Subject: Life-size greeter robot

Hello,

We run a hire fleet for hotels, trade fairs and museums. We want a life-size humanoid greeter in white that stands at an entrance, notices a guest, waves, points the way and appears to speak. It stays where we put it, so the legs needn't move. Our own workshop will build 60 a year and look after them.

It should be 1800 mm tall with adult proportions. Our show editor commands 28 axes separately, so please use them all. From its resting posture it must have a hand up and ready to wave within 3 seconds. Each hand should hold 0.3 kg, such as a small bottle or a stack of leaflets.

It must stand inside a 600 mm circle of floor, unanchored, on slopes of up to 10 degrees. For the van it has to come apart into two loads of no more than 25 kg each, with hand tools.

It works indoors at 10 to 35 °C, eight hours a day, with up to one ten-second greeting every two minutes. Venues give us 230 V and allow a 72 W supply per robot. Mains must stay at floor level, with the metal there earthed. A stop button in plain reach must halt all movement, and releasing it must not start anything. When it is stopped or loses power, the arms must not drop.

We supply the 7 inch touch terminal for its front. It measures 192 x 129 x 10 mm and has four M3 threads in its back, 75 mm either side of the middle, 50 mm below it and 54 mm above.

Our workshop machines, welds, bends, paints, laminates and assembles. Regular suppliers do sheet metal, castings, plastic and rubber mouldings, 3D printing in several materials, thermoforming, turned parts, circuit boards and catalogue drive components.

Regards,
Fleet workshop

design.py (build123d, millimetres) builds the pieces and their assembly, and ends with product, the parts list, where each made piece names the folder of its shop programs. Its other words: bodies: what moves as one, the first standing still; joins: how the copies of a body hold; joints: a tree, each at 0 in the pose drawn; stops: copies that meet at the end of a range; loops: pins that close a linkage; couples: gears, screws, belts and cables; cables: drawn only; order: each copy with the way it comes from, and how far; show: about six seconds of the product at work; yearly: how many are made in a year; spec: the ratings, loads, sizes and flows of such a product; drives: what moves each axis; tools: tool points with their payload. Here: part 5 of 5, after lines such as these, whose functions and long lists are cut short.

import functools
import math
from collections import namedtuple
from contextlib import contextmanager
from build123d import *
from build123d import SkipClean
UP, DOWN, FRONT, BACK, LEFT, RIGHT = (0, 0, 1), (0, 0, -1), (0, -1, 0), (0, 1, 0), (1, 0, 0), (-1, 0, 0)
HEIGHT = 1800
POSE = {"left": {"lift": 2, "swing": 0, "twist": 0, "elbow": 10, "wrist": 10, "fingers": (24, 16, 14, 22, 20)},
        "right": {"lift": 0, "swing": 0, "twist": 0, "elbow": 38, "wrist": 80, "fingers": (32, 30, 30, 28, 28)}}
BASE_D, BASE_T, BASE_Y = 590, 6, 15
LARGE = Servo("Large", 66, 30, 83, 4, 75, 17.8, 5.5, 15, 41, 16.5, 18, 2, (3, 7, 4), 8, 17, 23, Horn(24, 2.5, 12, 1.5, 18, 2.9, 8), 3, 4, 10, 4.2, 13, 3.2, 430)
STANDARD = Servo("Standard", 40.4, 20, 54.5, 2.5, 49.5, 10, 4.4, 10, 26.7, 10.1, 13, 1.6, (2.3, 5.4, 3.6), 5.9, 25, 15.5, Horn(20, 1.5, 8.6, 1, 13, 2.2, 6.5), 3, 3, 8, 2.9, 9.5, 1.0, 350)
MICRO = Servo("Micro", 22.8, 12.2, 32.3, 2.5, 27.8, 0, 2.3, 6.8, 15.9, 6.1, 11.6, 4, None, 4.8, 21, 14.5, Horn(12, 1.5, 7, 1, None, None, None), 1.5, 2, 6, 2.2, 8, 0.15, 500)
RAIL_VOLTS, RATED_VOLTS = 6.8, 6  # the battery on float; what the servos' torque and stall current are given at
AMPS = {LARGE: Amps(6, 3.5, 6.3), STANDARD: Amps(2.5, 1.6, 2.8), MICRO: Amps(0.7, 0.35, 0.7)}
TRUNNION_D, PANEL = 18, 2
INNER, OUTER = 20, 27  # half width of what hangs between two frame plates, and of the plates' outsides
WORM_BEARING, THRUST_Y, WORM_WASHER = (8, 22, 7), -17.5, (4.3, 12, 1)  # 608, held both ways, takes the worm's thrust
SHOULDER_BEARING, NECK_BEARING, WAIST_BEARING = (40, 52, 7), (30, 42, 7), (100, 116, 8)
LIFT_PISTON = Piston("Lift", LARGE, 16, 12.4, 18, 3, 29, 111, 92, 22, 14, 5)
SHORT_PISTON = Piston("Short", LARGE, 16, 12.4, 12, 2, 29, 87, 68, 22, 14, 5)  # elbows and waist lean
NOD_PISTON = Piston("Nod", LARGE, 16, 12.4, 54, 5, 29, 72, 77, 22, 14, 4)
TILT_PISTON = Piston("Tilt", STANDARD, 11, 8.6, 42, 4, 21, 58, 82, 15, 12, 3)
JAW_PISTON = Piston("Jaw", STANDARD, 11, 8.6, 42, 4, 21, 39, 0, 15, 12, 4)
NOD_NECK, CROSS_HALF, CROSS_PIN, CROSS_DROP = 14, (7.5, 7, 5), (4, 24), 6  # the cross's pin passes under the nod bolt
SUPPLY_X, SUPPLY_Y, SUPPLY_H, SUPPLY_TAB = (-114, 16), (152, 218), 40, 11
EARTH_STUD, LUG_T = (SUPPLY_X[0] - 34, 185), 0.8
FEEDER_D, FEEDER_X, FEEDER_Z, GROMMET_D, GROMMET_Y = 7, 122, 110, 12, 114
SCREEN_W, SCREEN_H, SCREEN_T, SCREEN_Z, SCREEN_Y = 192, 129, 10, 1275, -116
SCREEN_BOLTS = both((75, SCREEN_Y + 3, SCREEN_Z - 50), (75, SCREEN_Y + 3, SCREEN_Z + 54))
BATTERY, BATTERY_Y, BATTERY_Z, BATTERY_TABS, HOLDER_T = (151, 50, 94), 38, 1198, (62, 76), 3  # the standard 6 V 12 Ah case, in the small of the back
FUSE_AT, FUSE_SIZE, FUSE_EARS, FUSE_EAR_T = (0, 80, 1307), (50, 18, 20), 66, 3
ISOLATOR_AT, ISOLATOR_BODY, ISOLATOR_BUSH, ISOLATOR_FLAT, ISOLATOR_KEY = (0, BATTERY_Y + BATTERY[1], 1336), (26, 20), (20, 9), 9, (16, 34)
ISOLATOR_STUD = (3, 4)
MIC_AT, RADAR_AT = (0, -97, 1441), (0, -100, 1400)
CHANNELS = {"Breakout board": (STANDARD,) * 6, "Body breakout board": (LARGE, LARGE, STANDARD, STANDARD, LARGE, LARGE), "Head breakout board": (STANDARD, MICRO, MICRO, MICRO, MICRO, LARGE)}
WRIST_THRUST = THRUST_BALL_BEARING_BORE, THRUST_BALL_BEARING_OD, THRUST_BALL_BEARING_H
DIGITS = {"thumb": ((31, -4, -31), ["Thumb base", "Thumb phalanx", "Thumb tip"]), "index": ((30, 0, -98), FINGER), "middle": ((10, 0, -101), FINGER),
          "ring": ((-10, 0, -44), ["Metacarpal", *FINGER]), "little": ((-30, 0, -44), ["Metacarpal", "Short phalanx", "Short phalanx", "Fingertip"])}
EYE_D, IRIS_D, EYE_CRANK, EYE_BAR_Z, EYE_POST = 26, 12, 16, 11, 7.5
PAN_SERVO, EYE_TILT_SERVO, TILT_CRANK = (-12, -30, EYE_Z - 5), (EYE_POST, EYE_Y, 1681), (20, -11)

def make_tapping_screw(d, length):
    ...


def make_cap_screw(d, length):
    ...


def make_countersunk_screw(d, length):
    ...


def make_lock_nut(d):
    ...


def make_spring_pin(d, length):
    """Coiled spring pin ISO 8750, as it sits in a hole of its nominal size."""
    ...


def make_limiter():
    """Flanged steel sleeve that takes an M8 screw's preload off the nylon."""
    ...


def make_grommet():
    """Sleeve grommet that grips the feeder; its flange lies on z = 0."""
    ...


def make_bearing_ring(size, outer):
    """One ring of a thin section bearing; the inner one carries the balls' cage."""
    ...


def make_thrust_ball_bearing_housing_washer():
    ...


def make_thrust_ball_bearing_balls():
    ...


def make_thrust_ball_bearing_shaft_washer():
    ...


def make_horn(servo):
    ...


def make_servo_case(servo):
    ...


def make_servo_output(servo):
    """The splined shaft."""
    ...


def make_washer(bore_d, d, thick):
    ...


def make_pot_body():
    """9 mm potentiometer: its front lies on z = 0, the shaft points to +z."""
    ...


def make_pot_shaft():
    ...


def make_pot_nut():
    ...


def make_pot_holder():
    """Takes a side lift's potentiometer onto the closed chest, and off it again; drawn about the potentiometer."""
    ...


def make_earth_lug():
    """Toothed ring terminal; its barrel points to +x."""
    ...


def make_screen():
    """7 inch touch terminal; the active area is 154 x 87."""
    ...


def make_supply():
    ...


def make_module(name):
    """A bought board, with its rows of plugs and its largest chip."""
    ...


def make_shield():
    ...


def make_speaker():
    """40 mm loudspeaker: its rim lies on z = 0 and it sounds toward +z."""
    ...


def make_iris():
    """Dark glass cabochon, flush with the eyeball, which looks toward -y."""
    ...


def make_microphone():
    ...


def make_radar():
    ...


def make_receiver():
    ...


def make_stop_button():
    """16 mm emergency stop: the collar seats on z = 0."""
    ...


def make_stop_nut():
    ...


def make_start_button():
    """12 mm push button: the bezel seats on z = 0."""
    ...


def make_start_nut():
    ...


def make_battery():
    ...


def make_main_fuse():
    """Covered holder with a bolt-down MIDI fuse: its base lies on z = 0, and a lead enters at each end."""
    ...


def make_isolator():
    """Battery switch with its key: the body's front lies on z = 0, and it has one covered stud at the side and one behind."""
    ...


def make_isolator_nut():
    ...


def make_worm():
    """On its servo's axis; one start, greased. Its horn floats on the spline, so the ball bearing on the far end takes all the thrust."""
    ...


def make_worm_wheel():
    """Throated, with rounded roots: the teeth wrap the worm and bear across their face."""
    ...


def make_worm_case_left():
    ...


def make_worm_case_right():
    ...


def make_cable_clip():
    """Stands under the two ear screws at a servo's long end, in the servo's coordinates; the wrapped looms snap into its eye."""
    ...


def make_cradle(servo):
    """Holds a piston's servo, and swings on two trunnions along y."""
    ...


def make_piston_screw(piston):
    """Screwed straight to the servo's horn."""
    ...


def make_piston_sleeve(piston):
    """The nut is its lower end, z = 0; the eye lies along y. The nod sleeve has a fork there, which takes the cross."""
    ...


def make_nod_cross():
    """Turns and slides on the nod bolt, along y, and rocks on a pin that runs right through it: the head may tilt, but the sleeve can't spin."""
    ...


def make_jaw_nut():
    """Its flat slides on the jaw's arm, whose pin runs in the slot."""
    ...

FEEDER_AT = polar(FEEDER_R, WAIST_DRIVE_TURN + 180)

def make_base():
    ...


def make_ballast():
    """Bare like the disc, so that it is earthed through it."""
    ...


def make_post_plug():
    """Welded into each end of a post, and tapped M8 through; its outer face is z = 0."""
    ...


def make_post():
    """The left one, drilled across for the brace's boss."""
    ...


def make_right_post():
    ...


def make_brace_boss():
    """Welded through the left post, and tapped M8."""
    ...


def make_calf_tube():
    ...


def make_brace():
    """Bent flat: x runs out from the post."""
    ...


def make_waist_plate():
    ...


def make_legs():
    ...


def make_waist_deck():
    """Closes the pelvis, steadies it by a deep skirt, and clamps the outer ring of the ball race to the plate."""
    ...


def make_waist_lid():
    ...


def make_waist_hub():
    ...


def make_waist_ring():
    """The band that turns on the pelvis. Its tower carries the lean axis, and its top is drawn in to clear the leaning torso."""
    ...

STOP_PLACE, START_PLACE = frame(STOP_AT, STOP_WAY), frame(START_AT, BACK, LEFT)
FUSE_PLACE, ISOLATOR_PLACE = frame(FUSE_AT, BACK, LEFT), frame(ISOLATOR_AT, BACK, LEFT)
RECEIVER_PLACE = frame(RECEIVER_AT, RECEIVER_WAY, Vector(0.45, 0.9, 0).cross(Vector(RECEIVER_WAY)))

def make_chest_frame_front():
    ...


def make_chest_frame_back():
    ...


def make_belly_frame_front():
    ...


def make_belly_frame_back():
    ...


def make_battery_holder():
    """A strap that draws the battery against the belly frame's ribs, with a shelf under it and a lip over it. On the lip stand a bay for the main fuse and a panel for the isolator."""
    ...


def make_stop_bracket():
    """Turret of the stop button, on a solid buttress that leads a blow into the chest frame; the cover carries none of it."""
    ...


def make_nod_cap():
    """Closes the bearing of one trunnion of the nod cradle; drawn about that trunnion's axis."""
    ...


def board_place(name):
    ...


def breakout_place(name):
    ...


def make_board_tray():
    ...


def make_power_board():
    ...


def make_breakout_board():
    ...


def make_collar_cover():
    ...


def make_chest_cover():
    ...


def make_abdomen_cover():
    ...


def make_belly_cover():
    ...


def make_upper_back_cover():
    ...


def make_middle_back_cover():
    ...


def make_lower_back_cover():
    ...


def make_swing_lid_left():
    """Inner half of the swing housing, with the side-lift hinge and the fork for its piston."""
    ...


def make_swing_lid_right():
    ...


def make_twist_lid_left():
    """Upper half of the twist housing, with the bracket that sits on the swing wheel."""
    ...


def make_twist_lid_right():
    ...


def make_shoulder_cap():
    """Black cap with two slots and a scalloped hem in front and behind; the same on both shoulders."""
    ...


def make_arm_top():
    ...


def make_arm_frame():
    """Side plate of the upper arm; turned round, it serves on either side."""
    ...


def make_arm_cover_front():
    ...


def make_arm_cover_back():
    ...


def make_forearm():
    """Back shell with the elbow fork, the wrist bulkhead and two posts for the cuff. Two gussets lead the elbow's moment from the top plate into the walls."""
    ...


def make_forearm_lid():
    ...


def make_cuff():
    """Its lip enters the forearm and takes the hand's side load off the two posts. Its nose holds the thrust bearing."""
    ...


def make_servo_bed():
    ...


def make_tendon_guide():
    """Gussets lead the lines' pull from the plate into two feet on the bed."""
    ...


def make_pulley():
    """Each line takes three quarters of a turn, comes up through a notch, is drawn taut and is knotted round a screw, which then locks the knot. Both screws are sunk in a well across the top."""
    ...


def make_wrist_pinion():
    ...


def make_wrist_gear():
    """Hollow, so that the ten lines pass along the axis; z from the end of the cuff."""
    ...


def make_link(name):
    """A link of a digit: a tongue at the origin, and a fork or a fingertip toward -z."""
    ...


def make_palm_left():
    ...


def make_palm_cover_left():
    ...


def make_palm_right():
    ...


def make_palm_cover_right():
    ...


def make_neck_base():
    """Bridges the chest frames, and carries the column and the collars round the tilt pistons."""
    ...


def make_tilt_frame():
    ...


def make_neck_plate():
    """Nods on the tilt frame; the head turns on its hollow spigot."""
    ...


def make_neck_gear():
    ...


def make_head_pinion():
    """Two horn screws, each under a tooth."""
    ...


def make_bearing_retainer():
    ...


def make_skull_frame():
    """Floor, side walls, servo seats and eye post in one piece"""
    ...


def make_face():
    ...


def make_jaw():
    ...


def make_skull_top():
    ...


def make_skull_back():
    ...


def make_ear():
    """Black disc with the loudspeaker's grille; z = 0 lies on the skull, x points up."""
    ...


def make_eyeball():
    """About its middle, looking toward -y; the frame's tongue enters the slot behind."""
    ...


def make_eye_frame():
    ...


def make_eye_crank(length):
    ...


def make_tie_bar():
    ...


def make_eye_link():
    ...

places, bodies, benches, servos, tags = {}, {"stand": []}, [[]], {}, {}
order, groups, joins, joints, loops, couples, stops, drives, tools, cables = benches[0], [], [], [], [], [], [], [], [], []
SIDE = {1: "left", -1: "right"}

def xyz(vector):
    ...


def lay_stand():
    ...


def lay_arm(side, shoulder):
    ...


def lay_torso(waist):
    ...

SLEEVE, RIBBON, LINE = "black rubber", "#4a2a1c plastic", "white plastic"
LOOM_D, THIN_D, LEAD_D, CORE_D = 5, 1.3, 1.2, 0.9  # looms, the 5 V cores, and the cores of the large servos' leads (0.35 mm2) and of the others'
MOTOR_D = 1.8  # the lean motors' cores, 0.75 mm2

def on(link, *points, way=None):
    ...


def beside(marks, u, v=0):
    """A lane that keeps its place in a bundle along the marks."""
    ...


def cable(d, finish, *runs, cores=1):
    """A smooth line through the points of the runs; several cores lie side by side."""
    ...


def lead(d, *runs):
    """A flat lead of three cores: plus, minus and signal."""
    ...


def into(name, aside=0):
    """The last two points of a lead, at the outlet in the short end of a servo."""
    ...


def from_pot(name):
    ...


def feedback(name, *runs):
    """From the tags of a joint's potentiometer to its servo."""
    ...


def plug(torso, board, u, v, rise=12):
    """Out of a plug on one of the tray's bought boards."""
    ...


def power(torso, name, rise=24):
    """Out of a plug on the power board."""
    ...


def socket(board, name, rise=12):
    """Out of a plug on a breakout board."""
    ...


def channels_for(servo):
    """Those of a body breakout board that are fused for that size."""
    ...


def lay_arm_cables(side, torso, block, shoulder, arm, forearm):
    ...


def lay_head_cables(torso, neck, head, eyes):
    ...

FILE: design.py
def lay_cables(stand, waist, torso, shoulders, arms, neck):
    hub = [FEEDER_AT + Vector(0, 0, z) for z in (1008, 1048, 1085)]
    slot = (OUTER + BATTERY_Y) / 2  # between belly frame and battery
    belly = on(stand, hub[0]) + on(waist, *hub[1:], (33, -20, 1112), (37, 8, 1132)) + on(torso, (40, slot, 1170), (52, slot, 1198), (74, slot, 1216), (95, 38, 1226), (107, 52, 1242), (104, 63, 1268))
    leg = [(SUPPLY_X[1], 185, 30), (50, 185, 32), (105, 178, 58), (FEEDER_X, 150, 102), (FEEDER_X, GROMMET_Y + 10, FEEDER_Z), (FEEDER_X, GROMMET_Y - 14, FEEDER_Z), (FEEDER_X, 76, 120), (124, 62, 160), (124, 52, 400), (122, 48, 580), (116, 52, 830),
           (76, 46, 925), (40, -14, 968)]
    cable(FEEDER_D, SLEEVE, on(stand, *leg), belly, on(torso, (94, 80, 1298), (72, 86, 1320)), power(torso, "feeder")[::-1])
    cable(2.4, "green plastic", on(stand, (SUPPLY_X[0], EARTH_STUD[1], 18), (SUPPLY_X[0] - 8, EARTH_STUD[1], 15), (EARTH_STUD[0] + 13, EARTH_STUD[1], BASE_T + 2)))  # earth
    upper, lean = lambda u: plug(torso, "Servo controller", u, 19), lambda u, v: plug(torso, "Lean driver", u, 13 * v)
    trunk, tab_z = torso.within(breakout_place("trunk")), BATTERY_Z + BATTERY[2] + 4.6
    cable(LOOM_D, SLEEVE, power(torso, "trunk"), on(torso, (-26, 84, 1384), (-46, 80, 1424)), socket(trunk, "power", 20)[::-1])
    cable(3, SLEEVE, upper(9), on(torso, (-14, 74, 1428)), socket(trunk, "signals", 18)[::-1])
    lead(LEAD_D, socket(trunk, 5, 20), on(torso, (-30, 88, 1400), (18, 94, 1366), (52, 93, 1326), (88, 84, 1302)), beside(belly[::-1], 0, 5), on(stand, (14, -36, 996), (-50, -34, 994), (-98, -14, 1004)), into("waist turn"))
    feedback("waist turn", on(stand, (4, -24, 1003), (-50, -26, 1000), (-96, -10, 1006)))
    lead(LEAD_D, socket(trunk, 0), on(torso, (-16, 60, 1436), (0, 44, 1442), (0, 10, 1439.5), (0, -36, 1439), (0, -53, 1442)), into("nod"))
    cable(LOOM_D, SLEEVE, power(torso, "lean"), on(torso, (30, 82, 1378), (52, 80, 1404)), lean(4, -1)[::-1])
    cable(2, SLEEVE, upper(-12), lean(5, 1)[::-1])
    lead(CORE_D, from_pot("lean"), on(torso, (-12, 42, 1110), (-34, 44, 1160), (-98, 46, 1212), (-102, 56, 1290), (-40, 92, 1384), (40, 80, 1444)), lean(0, 1)[::-1])
    fuse = lambda s, way: on(torso.within(FUSE_PLACE), (s * FUSE_SIZE[0] / 2, 0, FUSE_SIZE[1] / 2 + 1), way=way)
    isolator, (body_d, body_deep) = torso.within(ISOLATOR_PLACE), ISOLATOR_BODY
    cable(LOOM_D, "red rubber", on(torso, (*BATTERY_TABS, tab_z), way=RIGHT), fuse(1, RIGHT))
    cable(LOOM_D, "red rubber", fuse(-1, RIGHT), on(torso, (-39, 86, 1315), (-36, 80, 1331)), on(isolator, (-body_d / 2 - 2, 0, -body_deep / 2), way=LEFT))
    cable(LOOM_D, "red rubber", on(isolator, (*ISOLATOR_STUD, -body_deep - 1), way=(0.5, 0.55, -0.7)), on(torso, (14, 57, 1316)), power(torso, "plus")[:1])
    cable(LOOM_D, SLEEVE, on(torso._replace(hand=-1), (*BATTERY_TABS, tab_z), (46, BATTERY_TABS[1] - 4, tab_z + 1)), power(torso, "minus", 12)[::-1])
    for s in SIDE:
        half = torso._replace(hand=s)
        cable(MOTOR_D, RIBBON, lean(-3 - 2 * s, -1), on(half, (60, 80, 1384), (82, 88, 1340), (106, 72, 1306), (112, 46, 1264), (110, 20, 1240), (100, 2, 1248)), into(SIDE[s] + " lean"), cores=2)
        lead(CORE_D, socket(trunk, channels_for(STANDARD)[s < 0]), on(half, (14, 60, 1440), (16, 42, 1442), (18, 18, 1441), (27, 6, 1452)), into(SIDE[s] + " tilt"))
        lay_arm_cables(s, torso, *shoulders[s], *arms[s])
    lay_head_cables(torso, *neck)
    shield = lambda u, v: on(torso.within(board_place("Controller")), (u, v, 22.6), (u, v, 32))
    screen = lambda x, z: on(torso, (x, SCREEN_Y + 16, z + 4), (x, SCREEN_Y, z))
    window = lambda x: on(torso, (x, 54, 1362), (x, 40, 1362), (x, 37, 1356), (x, 35, 1343), (x, 18, 1346), (x, -30, 1352))
    cable(3, SLEEVE, power(torso, "logic"), on(torso, (44, 78, 1384)), plug(torso, "Converter", -6, -9)[::-1])
    cable(THIN_D, RIBBON, plug(torso, "Converter", 6, 9), shield(-14, 12)[::-1], cores=2)
    cable(THIN_D, RIBBON, plug(torso, "Converter", -6, 9), on(torso, (50, 68, 1400)), plug(torso, "Amplifier", 0, -18)[::-1], cores=2)
    cable(THIN_D, RIBBON, plug(torso, "Converter", 4, -9), on(torso, (10, 70, 1390)), window(10), screen(6, 1300), cores=2)
    lead(LEAD_D, shield(-14, -12), upper(6)[::-1])
    cable(3, SLEEVE, shield(-6, -12), window(-14), screen(-14, 1300))
    cable(2, SLEEVE, plug(torso, "Amplifier", 5, -18), window(14), screen(14, 1300))
    lead(CORE_D, shield(2, -12), window(-10), on(torso, (-4, -70, 1385), (-2, -88, RADAR_AT[2]), Vector(RADAR_AT) + Vector(-2, 3, 0)))
    cable(CORE_D, RIBBON, on(torso, MIC_AT, Vector(MIC_AT) + Vector(0, 10, -2), (26, -76, 1390)), screen(30, 1304), cores=2)
    cable(2, SLEEVE, power(torso, "stop", 20), on(torso, (-62, 84, 1360), (-64, 82, 1430), (-82, 56, 1458)), on(torso.within(STOP_PLACE), (0, 0, -36), (0, 0, -24)), cores=2)
    cable(2, SLEEVE, power(torso, "start", 20), on(torso, (-48, 84, 1350), (-14, 82, 1392)), on(torso.within(START_PLACE), (0, 0, -24), (0, 0, -17)), cores=2)
    cable(CORE_D, RIBBON, lean(-5, 1), on(torso, (30, 76, 1444), (-30, 80, 1416)), shield(-6, 12)[::-1], cores=2)  # the lean driver's fault line
    cable(THIN_D, RIBBON, power(torso, "sense", 22), shield(10, -12)[::-1], cores=2)
    cable(3.5, SLEEVE, on(waist.within(RECEIVER_PLACE), (0, 0, -9), way=DOWN), on(torso, (-58, -98, 1130), (-55, -97, 1165), (-53, -84, 1205)),
          on(torso, (-46, -72, 1244), way=UP), on(torso, *[(-40, SCREEN_Y + y, 1270) for y in (18, 0)], way=FRONT))  # the loop behind the screen is the slack for the waist


def lay_robot():
    stand, waist = lay_stand()
    torso, shoulders, neck = lay_torso(waist)
    lay_cables(stand, waist, torso, shoulders, {s: lay_arm(s, shoulders[s][1]) for s in SIDE}, neck)


lay_robot()


def copies(name, piece):
    return [place * piece for place in places[name]]


if __name__ == "__main__":
    assembly = Compound(children=[
        *copies("Base", make_base()),  # Base
        *copies("Ballast", make_ballast()),  # Ballast
        *copies("Legs", make_legs()),  # Legs
        *copies("Waist plate", make_waist_plate()),  # Waist plate
        *copies("Post", make_post()),  # Post
        *copies("Right post", make_right_post()),  # Right post
        *copies("Post plug", make_post_plug()),  # Post plug
        *copies("Brace boss", make_brace_boss()),  # Brace boss
        *copies("Worm case left", make_worm_case_left()),  # Worm case left
        *copies("Worm", make_worm()),  # Worm
        *copies("Worm wheel", make_worm_wheel()),  # Worm wheel
        *copies("Waist lid", make_waist_lid()),  # Waist lid
        *copies("Waist hub", make_waist_hub()),  # Waist hub
        *copies("Calf tube", make_calf_tube()),  # Calf tube
        *copies("Brace", make_brace()),  # Brace
        *copies("Waist deck", make_waist_deck()),  # Waist deck
        *copies("Waist ring", make_waist_ring()),  # Waist ring
        *copies("Large cradle", make_cradle(LARGE)),  # Large cradle
        *copies("Short screw", make_piston_screw(SHORT_PISTON)),  # Short screw
        *copies("Short sleeve", make_piston_sleeve(SHORT_PISTON)),  # Short sleeve
        *copies("Chest frame front", make_chest_frame_front()),  # Chest frame front
        *copies("Belly frame front", make_belly_frame_front()),  # Belly frame front
        *copies("Nod screw", make_piston_screw(NOD_PISTON)),  # Nod screw
        *copies("Nod cap", make_nod_cap()),  # Nod cap
        *copies("Chest cover", make_chest_cover()),  # Chest cover
        *copies("Abdomen cover", make_abdomen_cover()),  # Abdomen cover
        *copies("Belly cover", make_belly_cover()),  # Belly cover
        *copies("Swing lid left", make_swing_lid_left()),  # Swing lid left
        *copies("Lift screw", make_piston_screw(LIFT_PISTON)),  # Lift screw
        *copies("Lift sleeve", make_piston_sleeve(LIFT_PISTON)),  # Lift sleeve
        *copies("Worm case right", make_worm_case_right()),  # Worm case right
        *copies("Swing lid right", make_swing_lid_right()),  # Swing lid right
        *copies("Standard cradle", make_cradle(STANDARD)),  # Standard cradle
        *copies("Tilt screw", make_piston_screw(TILT_PISTON)),  # Tilt screw
        *copies("Chest frame back", make_chest_frame_back()),  # Chest frame back
        *copies("Belly frame back", make_belly_frame_back()),  # Belly frame back
        *copies("Pot holder", make_pot_holder()),  # Pot holder
        *copies("Battery holder", make_battery_holder()),  # Battery holder
        *copies("Stop bracket", make_stop_bracket()),  # Stop bracket
        *copies("Board tray", make_board_tray()),  # Board tray
        *copies("Power board", make_power_board()),  # Power board
        *copies("Neck base", make_neck_base()),  # Neck base
        *copies("Tilt sleeve", make_piston_sleeve(TILT_PISTON)),  # Tilt sleeve
        *copies("Tilt frame", make_tilt_frame()),  # Tilt frame
        *copies("Nod sleeve", make_piston_sleeve(NOD_PISTON)),  # Nod sleeve
        *copies("Nod cross", make_nod_cross()),  # Nod cross
        *copies("Skull frame", make_skull_frame()),  # Skull frame
        *copies("Bearing retainer", make_bearing_retainer()),  # Bearing retainer
        *copies("Neck plate", make_neck_plate()),  # Neck plate
        *copies("Neck gear", make_neck_gear()),  # Neck gear
        *copies("Head pinion", make_head_pinion()),  # Head pinion
        *copies("Jaw screw", make_piston_screw(JAW_PISTON)),  # Jaw screw
        *copies("Jaw nut", make_jaw_nut()),  # Jaw nut
        *copies("Jaw", make_jaw()),  # Jaw
        *copies("Breakout board", make_breakout_board()),  # Breakout board
        *copies("Body breakout board", make_breakout_board()),  # Body breakout board
        *copies("Head breakout board", make_breakout_board()),  # Head breakout board
        *copies("Eye frame", make_eye_frame()),  # Eye frame
        *copies("Pan crank", make_eye_crank(EYE_CRANK)),  # Pan crank
        *copies("Eyeball", make_eyeball()),  # Eyeball
        *copies("Tie bar", make_tie_bar()),  # Tie bar
        *copies("Tilt crank", make_eye_crank(math.hypot(*TILT_CRANK))),  # Tilt crank
        *copies("Eye link", make_eye_link()),  # Eye link
        *copies("Face", make_face()),  # Face
        *copies("Skull back", make_skull_back()),  # Skull back
        *copies("Ear", make_ear()),  # Ear
        *copies("Skull top", make_skull_top()),  # Skull top
        *copies("Lower back cover", make_lower_back_cover()),  # Lower back cover
        *copies("Middle back cover", make_middle_back_cover()),  # Middle back cover
        *copies("Upper back cover", make_upper_back_cover()),  # Upper back cover
        *copies("Collar cover", make_collar_cover()),  # Collar cover
        *copies("Twist lid left", make_twist_lid_left()),  # Twist lid left

        *copies("Arm top", make_arm_top()),  # Arm top
        *copies("Arm frame", make_arm_frame()),  # Arm frame
        *copies("Forearm", make_forearm()),  # Forearm
        *copies("Wrist pinion", make_wrist_pinion()),  # Wrist pinion
        *copies("Wrist gear", make_wrist_gear()),  # Wrist gear
        *copies("Cuff", make_cuff()),  # Cuff
        *copies("Servo bed", make_servo_bed()),  # Servo bed
        *copies("Pulley", make_pulley()),  # Pulley
        *copies("Tendon guide", make_tendon_guide()),  # Tendon guide
        *copies("Palm left", make_palm_left()),  # Palm left
        *copies("Thumb base", make_link("Thumb base")),  # Thumb base
        *copies("Thumb phalanx", make_link("Thumb phalanx")),  # Thumb phalanx
        *copies("Thumb tip", make_link("Thumb tip")),  # Thumb tip
        *copies("Long phalanx", make_link("Long phalanx")),  # Long phalanx
        *copies("Short phalanx", make_link("Short phalanx")),  # Short phalanx
        *copies("Fingertip", make_link("Fingertip")),  # Fingertip
        *copies("Metacarpal", make_link("Metacarpal")),  # Metacarpal
        *copies("Palm cover left", make_palm_cover_left()),  # Palm cover left
        *copies("Forearm lid", make_forearm_lid()),  # Forearm lid
        *copies("Arm cover front", make_arm_cover_front()),  # Arm cover front
        *copies("Arm cover back", make_arm_cover_back()),  # Arm cover back
        *copies("Shoulder cap", make_shoulder_cap()),  # Shoulder cap
        *copies("Twist lid right", make_twist_lid_right()),  # Twist lid right
        *copies("Palm right", make_palm_right()),  # Palm right
        *copies("Palm cover right", make_palm_cover_right()),  # Palm cover right
        *copies("Cable clip", make_cable_clip()),  # Cable clip
        *copies("Grommet", make_grommet()),  # Grommet
        *copies("Bearing 8x22x7 outer ring", make_bearing_ring(WORM_BEARING, True)),  # Bearing 8x22x7 outer ring
        *copies("Bearing 8x22x7 inner ring", make_bearing_ring(WORM_BEARING, False)),  # Bearing 8x22x7 inner ring
        *copies("Worm washer", make_washer(*WORM_WASHER)),  # Worm washer
        *copies("Bearing 40x52x7 outer ring", make_bearing_ring(SHOULDER_BEARING, True)),  # Bearing 40x52x7 outer ring
        *copies("Bearing 40x52x7 inner ring", make_bearing_ring(SHOULDER_BEARING, False)),  # Bearing 40x52x7 inner ring
        *copies("Large servo", make_servo_case(LARGE)),  # Large servo
        *copies("Large servo output", make_servo_output(LARGE)),  # Large servo output
        *copies("Large horn", make_horn(LARGE)),  # Large horn
        *copies("Potentiometer body", make_pot_body()),  # Potentiometer body
        *copies("Potentiometer shaft", make_pot_shaft()),  # Potentiometer shaft
        *copies("Potentiometer nut", make_pot_nut()),  # Potentiometer nut
        *copies("Supply", make_supply()),  # Supply
        *copies("Earth lug", make_earth_lug()),  # Earth lug
        *copies("Bearing 100x116x8 outer ring", make_bearing_ring(WAIST_BEARING, True)),  # Bearing 100x116x8 outer ring
        *copies("Bearing 100x116x8 inner ring", make_bearing_ring(WAIST_BEARING, False)),  # Bearing 100x116x8 inner ring
        *copies("Limiter", make_limiter()),  # Limiter
        *copies("Receiver", make_receiver()),  # Receiver
        *copies("Microphone", make_microphone()),  # Microphone
        *copies("Presence sensor", make_radar()),  # Presence sensor
        *copies("Screen", make_screen()),  # Screen
        *copies("Standard servo", make_servo_case(STANDARD)),  # Standard servo
        *copies("Standard servo output", make_servo_output(STANDARD)),  # Standard servo output
        *copies("Standard horn", make_horn(STANDARD)),  # Standard horn
        *copies("Controller", make_module("Controller")),  # Controller
        *copies("Shield", make_shield()),  # Shield
        *copies("Servo controller", make_module("Servo controller")),  # Servo controller
        *copies("Amplifier", make_module("Amplifier")),  # Amplifier
        *copies("Converter", make_module("Converter")),  # Converter
        *copies("Lean driver", make_module("Lean driver")),  # Lean driver
        *copies("Battery", make_battery()),  # Battery
        *copies("Main fuse", make_main_fuse()),  # Main fuse
        *copies("Isolator", make_isolator()),  # Isolator
        *copies("Isolator nut", make_isolator_nut()),  # Isolator nut
        *copies("Thrust bearing housing washer", make_thrust_ball_bearing_housing_washer()),  # Thrust bearing housing washer
        *copies("Thrust bearing balls", make_thrust_ball_bearing_balls()),  # Thrust bearing balls
        *copies("Thrust bearing shaft washer", make_thrust_ball_bearing_shaft_washer()),  # Thrust bearing shaft washer
        *copies("Spring pin 4x24", make_spring_pin(*CROSS_PIN)),  # Spring pin 4x24
        *copies("Bearing 30x42x7 outer ring", make_bearing_ring(NECK_BEARING, True)),  # Bearing 30x42x7 outer ring
        *copies("Bearing 30x42x7 inner ring", make_bearing_ring(NECK_BEARING, False)),  # Bearing 30x42x7 inner ring
        *copies("Spring pin 4x12", make_spring_pin(4, 12)),  # Spring pin 4x12
        *copies("Micro servo", make_servo_case(MICRO)),  # Micro servo
        *copies("Micro servo output", make_servo_output(MICRO)),  # Micro servo output
        *copies("Micro horn", make_horn(MICRO)),  # Micro horn
        *copies("Spring pin 3x10", make_spring_pin(3, 10)),  # Spring pin 3x10
        *copies("Spring pin 2x20", make_spring_pin(2, 20)),  # Spring pin 2x20
        *copies("Iris", make_iris()),  # Iris
        *copies("Loudspeaker", make_speaker()),  # Loudspeaker
        *copies("Stop button", make_stop_button()),  # Stop button
        *copies("Stop button nut", make_stop_nut()),  # Stop button nut
        *copies("Start button", make_start_button()),  # Start button
        *copies("Start button nut", make_start_nut()),  # Start button nut
        *copies("Spring pin 3x16", make_spring_pin(3, 16)),  # Spring pin 3x16
        *copies("Spring pin 3x36", make_spring_pin(3, 36)),  # Spring pin 3x36
        *copies("Spring pin 5x32", make_spring_pin(5, 32)),  # Spring pin 5x32
        *copies("Cap screw M2x6", make_cap_screw(2, 6)),  # Cap screw M2x6
        *copies("Cap screw M3x30", make_cap_screw(3, 30)),  # Cap screw M3x30
        *copies("Cap screw M3x8", make_cap_screw(3, 8)),  # Cap screw M3x8
        *copies("Cap screw M4x10", make_cap_screw(4, 10)),  # Cap screw M4x10
        *copies("Cap screw M4x40", make_cap_screw(4, 40)),  # Cap screw M4x40
        *copies("Cap screw M4x6", make_cap_screw(4, 6)),  # Cap screw M4x6
        *copies("Cap screw M5x10", make_cap_screw(5, 10)),  # Cap screw M5x10
        *copies("Cap screw M5x20", make_cap_screw(5, 20)),  # Cap screw M5x20
        *copies("Cap screw M5x40", make_cap_screw(5, 40)),  # Cap screw M5x40
        *copies("Cap screw M5x45", make_cap_screw(5, 45)),  # Cap screw M5x45
        *copies("Cap screw M8x20", make_cap_screw(8, 20)),  # Cap screw M8x20
        *copies("Cap screw M8x75", make_cap_screw(8, 75)),  # Cap screw M8x75
        *copies("Countersunk screw M8x20", make_countersunk_screw(8, 20)),  # Countersunk screw M8x20
        *copies("Lock nut M3", make_lock_nut(3)),  # Lock nut M3
        *copies("Lock nut M4", make_lock_nut(4)),  # Lock nut M4
        *copies("Lock nut M5", make_lock_nut(5)),  # Lock nut M5
        *copies("Screw 2.2x6.5", make_tapping_screw(2.2, 6.5)),  # Screw 2.2x6.5
        *copies("Screw 2.2x8", make_tapping_screw(2.2, 8)),  # Screw 2.2x8
        *copies("Screw 2.2x9.5", make_tapping_screw(2.2, 9.5)),  # Screw 2.2x9.5
        *copies("Screw 2.9x13", make_tapping_screw(2.9, 13)),  # Screw 2.9x13
        *copies("Screw 2.9x16", make_tapping_screw(2.9, 16)),  # Screw 2.9x16
        *copies("Screw 2.9x22", make_tapping_screw(2.9, 22)),  # Screw 2.9x22
        *copies("Screw 2.9x8", make_tapping_screw(2.9, 8)),  # Screw 2.9x8
        *copies("Screw 2.9x9.5", make_tapping_screw(2.9, 9.5)),  # Screw 2.9x9.5
        *copies("Screw 3.5x13", make_tapping_screw(3.5, 13)),  # Screw 3.5x13
        *copies("Screw 3.5x16", make_tapping_screw(3.5, 16)),  # Screw 3.5x16
        *copies("Screw 3.5x19", make_tapping_screw(3.5, 19)),  # Screw 3.5x19
        *copies("Screw 4.2x13", make_tapping_screw(4.2, 13)),  # Screw 4.2x13
        *copies("Screw 4.2x16", make_tapping_screw(4.2, 16)),  # Screw 4.2x16
        *copies("Screw 4.2x19", make_tapping_screw(4.2, 19)),  # Screw 4.2x19
    ])

WHITE, BLACK = "#f1ede2 plastic", "black plastic"
folder = lambda name: name.lower().replace(" ", "_")
made = lambda material, finish, *names: {name: {"folder": folder(name), "material": material, "finish": finish} for name in names}
bought = lambda name, material, finish, grams, *threads: {"bought": name, "material": material, "finish": finish, "grams": grams, **({"threads": list(threads)} if threads else {})}
thread_of = lambda male, d, pitch, start, end: {"male": male, "d": d, "pitch": pitch, "from": xyz(start), "to": xyz(end)}
STANDARD_PARTS = {"Screw ": "TAPPING ", "Cap screw ": "ISO4762 ", "Countersunk screw ": "ISO10642 ", "Lock nut ": "ISO10511 "}
POT = "position sensor potentiometer 9 mm, conductive plastic, 1 million cycles, 5k linear, M7 bush with locating lug, D shaft, solder tags"
STOP, START = "latching stop button 16 mm, 30 mm mushroom, 1 NC, 3 A", "push button 12 mm, 1 NO, 2 A"
ISOLATOR, THRUST = "battery isolator switch with removable key, 75 A, M20 bush, two covered M5 studs", "thrust ball bearing 51102, {} x {} x {}".format(*WRIST_THRUST)

pieces = {name: {"bought": norm + name[len(word):]} for name in places for word, norm in STANDARD_PARTS.items() if name.startswith(word)}
# The eleven large servos on worms, lifts, elbows and lean turn on and on: their stop pin is out, and the joint's potentiometer stands in for
# their own; the two lean servos have no driver of their own either. The finger servos turn 270 degrees, all others 180. The torques are those at stall. The kinds of one size are listed as one
for servo, sold_as, pitch, grams in ((LARGE, "hobby servo large 66 x 30, 33 kg cm, metal gears, 3.2 N m", 0.7, (153.3, 2.7, 3.5)),
                                     (STANDARD, "hobby servo 40 x 20, 10 kg cm, metal gears, digital with overload fall-back to half current, 1 N m", 0.5, (54.8, 1, 1.5)),
                                     (MICRO, "hobby servo 23 x 12, 9 g, 0.15 N m", 0.4, (8.3, 1, 0.2))):
    sold_as += f" and {AMPS[servo].stall} A stalled at {RATED_VOLTS} V, high-voltage type for 4.8 to 7.4 V"
    pieces[servo.name + " servo"] = bought(sold_as, "pa6, glass-filled", BLACK, grams[0])
    pieces[servo.name + " servo output"] = bought(sold_as, "brass", "brass", grams[1], thread_of(False, servo.screw, pitch, (0, 0, servo.seat - servo.horn.cap), (0, 0, servo.seat + servo.web - servo.screw_l - 1)))
    form, material, finish = (f"disc horn {servo.horn.d} mm, four holes on {servo.horn.circle}", "aluminium", "aluminium") if servo.horn.circle else ("single arm horn", "pa6", WHITE)
    pieces[servo.name + " horn"] = bought(f"{form}, for a {servo.splines} tooth spline of {servo.spline} mm", material, finish, grams[2])
for size, kind, grams in ((SHOULDER_BEARING, "61808", (15.1, 16.8)), (NECK_BEARING, "61806", (12, 13)), (WAIST_BEARING, "thin-section four-point", (52.7, 63.6)), (WORM_BEARING, "608", (7, 5))):
    for part, weight in zip(("outer", "inner"), grams):
        pieces["Bearing {}x{}x{} {} ring".format(*size, part)] = bought("ball bearing {3}, {0} x {1} x {2}".format(*size, kind), "bearing steel", "ground steel", weight)
for name in (name for name in places if name.startswith("Spring pin")):
    d, length = map(int, name.split()[-1].split("x"))
    pieces[name] = bought(f"coiled spring pin ISO 8750 {d} x {length}", "spring steel", "oiled spring steel", round(0.004 * d * d * length, 2))
pieces |= {
    "Limiter": bought("flanged compression limiter for M8, 12 x 12", "steel", "zinc steel", 6),
    "Worm washer": bought("washer DIN 9021 4.3 x 12 x 1", "steel", "zinc steel", 0.8),
    "Earth lug": bought("toothed ring terminal M4, 1.5 mm2", "copper", "tin", 0.8),
    "Grommet": bought("rubber sleeve grommet for a 12 mm hole, cable 7", "rubber", "black rubber", 1.2),
    **made("stainless steel 304", "polished stainless steel", "Base", "Ballast"),
    **made("mild steel S235", "black paint", "Post", "Right post", "Post plug", "Brace boss", "Waist plate", "Brace", "Calf tube"),
    **made("HDPE", WHITE, "Legs"),
    **made("FR4", "green", "Power board", *CHANNELS),
    **made("PA12", BLACK, "Shoulder cap", "Cuff", "Ear", "Cable clip"),
    "Potentiometer body": bought(POT, "zinc steel", "zinc steel", 3.4, thread_of(True, 7, 0.75, (0, 0, 0.5), (0, 0, 5))),
    "Potentiometer shaft": bought(POT, "aluminium", "aluminium", 1.1),
    "Potentiometer nut": bought(POT, "nickel brass", "nickel", 0.7, thread_of(False, 7, 0.75, (0, 0, PANEL), (0, 0, PANEL + 2))),
    "Screen": bought("7 inch capacitive touch terminal, 5 V 8 W", "glass", BLACK, 380, *[thread_of(False, 3, 0.5, (x, SCREEN_Y, z), (x, SCREEN_Y - 7, z)) for x, _, z in SCREEN_BOLTS]),
    "Supply": bought("enclosed charging power supply 230 V to 7.2 V 72 W, limited to 10 A, with fused IEC C14 mains socket, switch and earthed case", "aluminium", "#c9cbcb paint", 560),
    "Battery": bought("sealed lead-acid battery 6 V 12 Ah, 151 x 50 x 94, 180 A for 5 s", "ABS", BLACK, 1850),
    "Main fuse": bought("covered fuse holder with bolt-down MIDI fuse 50 A, 32 V, breaks 2000 A", "pa6", BLACK, 32),
    "Isolator": bought(ISOLATOR, "pa6", "red plastic", 38, thread_of(True, ISOLATOR_BUSH[0], 1, (0, 0, 0.5), (0, 0, ISOLATOR_BUSH[1]))),
    "Isolator nut": bought(ISOLATOR, "pa6", BLACK, 1, thread_of(False, ISOLATOR_BUSH[0], 1, (0, 0, HOLDER_T), (0, 0, HOLDER_T + 4))),
    "Thrust bearing housing washer": bought(THRUST, "bearing steel 100Cr6", "ground steel", 8.9),
    "Thrust bearing balls": bought(THRUST, "bearing steel 100Cr6 balls in a pressed steel cage", "bright steel", 6),
    "Thrust bearing shaft washer": bought(THRUST, "bearing steel 100Cr6", "ground steel", 9.1),
    "Lean driver": bought("motor controller board with analogue feedback and pulse input, 5 to 16 V, 15 A, with current sensing, latching cut-out on stall or lost feedback, and fault output", "FR4", "green", 12),
    "Controller": bought("microcontroller board Uno R3, 5 V", "FR4", "blue", 25),
    "Shield": bought("sensor shield for Uno, 5 V", "FR4", "blue", 22),
    "Servo controller": bought("32-channel servo controller board, 5 V", "FR4", "green", 36),
    "Amplifier": bought("stereo amplifier module 2 x 3 W, 5 V", "FR4", "green", 14),
    "Converter": bought("buck-boost converter module, 3 to 12 V in, 5 V 3 A out", "FR4", "green", 16),
    "Loudspeaker": bought("mylar loudspeaker 40 mm, 8 ohm, 2 W", "steel", BLACK, 9),
    "Microphone": bought("electret microphone 9.7 mm with lead", "aluminium", "aluminium", 0.6),
    "Presence sensor": bought("microwave presence sensor module, 5 V", "FR4", "green", 3),
    "Receiver": bought("2.4 GHz remote receiver with lead, 5 V", "ABS", BLACK, 8),
    "Iris": bought("glass cabochon 12 mm, dark", "glass", "#17120f plastic", 0.6),
    "Stop button": bought(STOP, "pa6", "red plastic", 16, thread_of(True, 16, 1, (0, 0, -9.5), (0, 0, -0.5))),
    "Stop button nut": bought(STOP, "pa6", "grey plastic", 1.5, thread_of(False, 16, 1, (0, 0, -7), (0, 0, -3))),
    "Start button": bought(START, "nickel brass", "nickel", 6, thread_of(True, 12, 0.75, (0, 0, -10), (0, 0, -0.5))),
    "Start button nut": bought(START, "nickel brass", "nickel", 1.2, thread_of(False, 12, 0.75, (0, 0, -6.5), (0, 0, -4))),
}
pieces |= made("PA12", WHITE, *[name for name in places if name not in pieces])

hand_at = lambda side, angle: {f"{side} {finger}": angle - drawn for finger, drawn in zip(DIGITS, POSE[side]["fingers"])}
GESTURES = [  # it notices a guest, waves from the wrist, speaks, bows its head, and shows the way
    {"head turn": 40, "eye pan": 15, "waist turn": 15, "right swing": 34, "right lift": 20, "right elbow": 36, "right wrist": -80, **hand_at("right", 0), "left swing": 6, "left elbow": 8},
    {"right wrist": -20, "right twist": 9, "right swing": 43, "neck tilt": 9, "waist lean": -5, "jaw": 10, "eye tilt": -10},
    {"right wrist": -80, "right twist": 0, "right swing": 52, "neck tilt": 0, "jaw": 0, "eye pan": -10},
    {"right wrist": -20, "right twist": 9, "neck tilt": -8, "waist lean": 0, "neck nod": 10, "jaw": 8, "eye tilt": 8},
    {"right swing": 22, "right lift": 6, "right elbow": 10, "right wrist": 0, **hand_at("right", 55), "waist turn": -11, "head turn": 55, "neck tilt": 0, "neck nod": -5, "jaw": 0, "eye pan": 12, "eye tilt": 0,
     "left lift": 24, "left swing": 30, "left twist": 30, "left elbow": 33, "left wrist": 70, **hand_at("left", 60), "left index": hand_at("left", 0)["left index"]},
    {entry["joint"]: 0 for entry in drives},
]


def timed(gestures):
    """Each gesture takes so long that its slowest joint runs at two thirds of its drive's speed."""
    speeds, now = {entry["joint"]: entry["speed"] for entry in drives}, {}
    for move in gestures:
        yield {"move": move, "seconds": math.ceil(15 * max(abs(to - now.get(joint, 0)) / speeds[joint] for joint, to in move.items())) / 10}
        now |= move


product = {
    "name": "Life-size greeter robot",
    "yearly": 60,
    "pieces": pieces,
    "bodies": bodies,
    "joins": joins,
    "joints": joints,
    "loops": loops,
    "couples": couples,
    "stops": stops,
    "drives": drives,
    "tools": tools,
    # 230 V: a detachable cord, which is left out, goes into the supply's socket. The supply's earth is bonded to the disc; all else is at 7.2 V or less.
    # 7.2 V, 10 A: supply -> feeder, 2 x 1.5 mm2 -> power board, 15 A fuse. It feeds the logic and the relays' coils, and floats the battery at 6.8 V through a diode.
    # Servo rail, 6.8 to 7 V on float and 6 V under load; all servos are rated to 7.4 V. Battery (180 A for 5 s) -> 40 mm of lead -> 50 A main fuse -> isolator,
    #   whose key stands out of the back -> power board, all in 6 mm2. At stall a servo takes 6 A (large), 2.5 A (standard) or 0.7 A (micro) at 6 V, and at its
    #   rated torque half of that: all 30 together 117 A, which the main fuse bears for some seconds, and 58 A, which it bears for minutes.
    #   Three 35 A relays feed seven branches, each with a fuse, an XT30 plug (30 A peak) and 2 x 1.5 mm2. Rated and stalled, behind 15 A: each arm 12 and 24 A,
    #   each hand 7.5 and 15 A, trunk (waist turn, nod, tilt) 8.5 and 17 A, head 5 and 10 A. Behind 7.5 A: lean 6 and 12 A.
    #   Six branches end at a breakout board, where each servo has a resetting fuse of its own size (AMPS, CHANNELS). A standard servo that stalls, as a finger's
    #   does on what it holds, falls back to half its current after a second: that keeps the grip, and its fuse stays closed.
    #   The lean branch ends at the lean driver, which latches off after half a second over 8 A or when the potentiometer's signal is lost, and tells the
    #   controller by its fault line. Should that fail, a stall opens the 7.5 A fuse, which also guards the motors' 0.75 mm2 leads.
    # 5 V, 3 A: power board (5 A fuse) -> converter -> shield and controller, servo controller, amplifier, screen.
    # The stop button, or the mains switch, drops the relays. They hold themselves in, so only the start button brings them back. A sense line tells the
    #   controller, which halts the gesture and the pulses; after a start it wakes the servos one branch at a time, at the pose where they stopped.
    # The servo controller gives pulses only, by a signal cable to each breakout board and to the lean driver: 1-4 waist turn, nod and tilt; 5 lean;
    #   6-9 and 10-13 lift, swing, twist and elbow; 14-19 and 20-25 fingers and wrist; 26-29 head turn, jaw and eyes.
    # Each joint potentiometer is wired to its servo's driver, the four named in CROSSED with their ends exchanged. Those of the worm drives are at
    #   mid-track in the middle of their joint's range, so the swing takes 85 of its servo's 90 degrees each way. The lean's goes to the one lean driver,
    #   on which both motors hang in parallel, the right one reversed: they share the load and can't work against each other.
    # There are no brakes and no fans: without power, the friction of worms, screws and servo gears holds the pose.
    # Presence sensor -> shield. Microphone and receiver -> screen terminal -> controller (serial) -> servo controller; terminal -> amplifier -> ears.
    "cables": cables,
    "order": groups + order,
    "show": list(timed(GESTURES)),
    "spec": {"size": [None, None, HEIGHT], "grams": 36000, "volts": 230, "watts": 72},
}
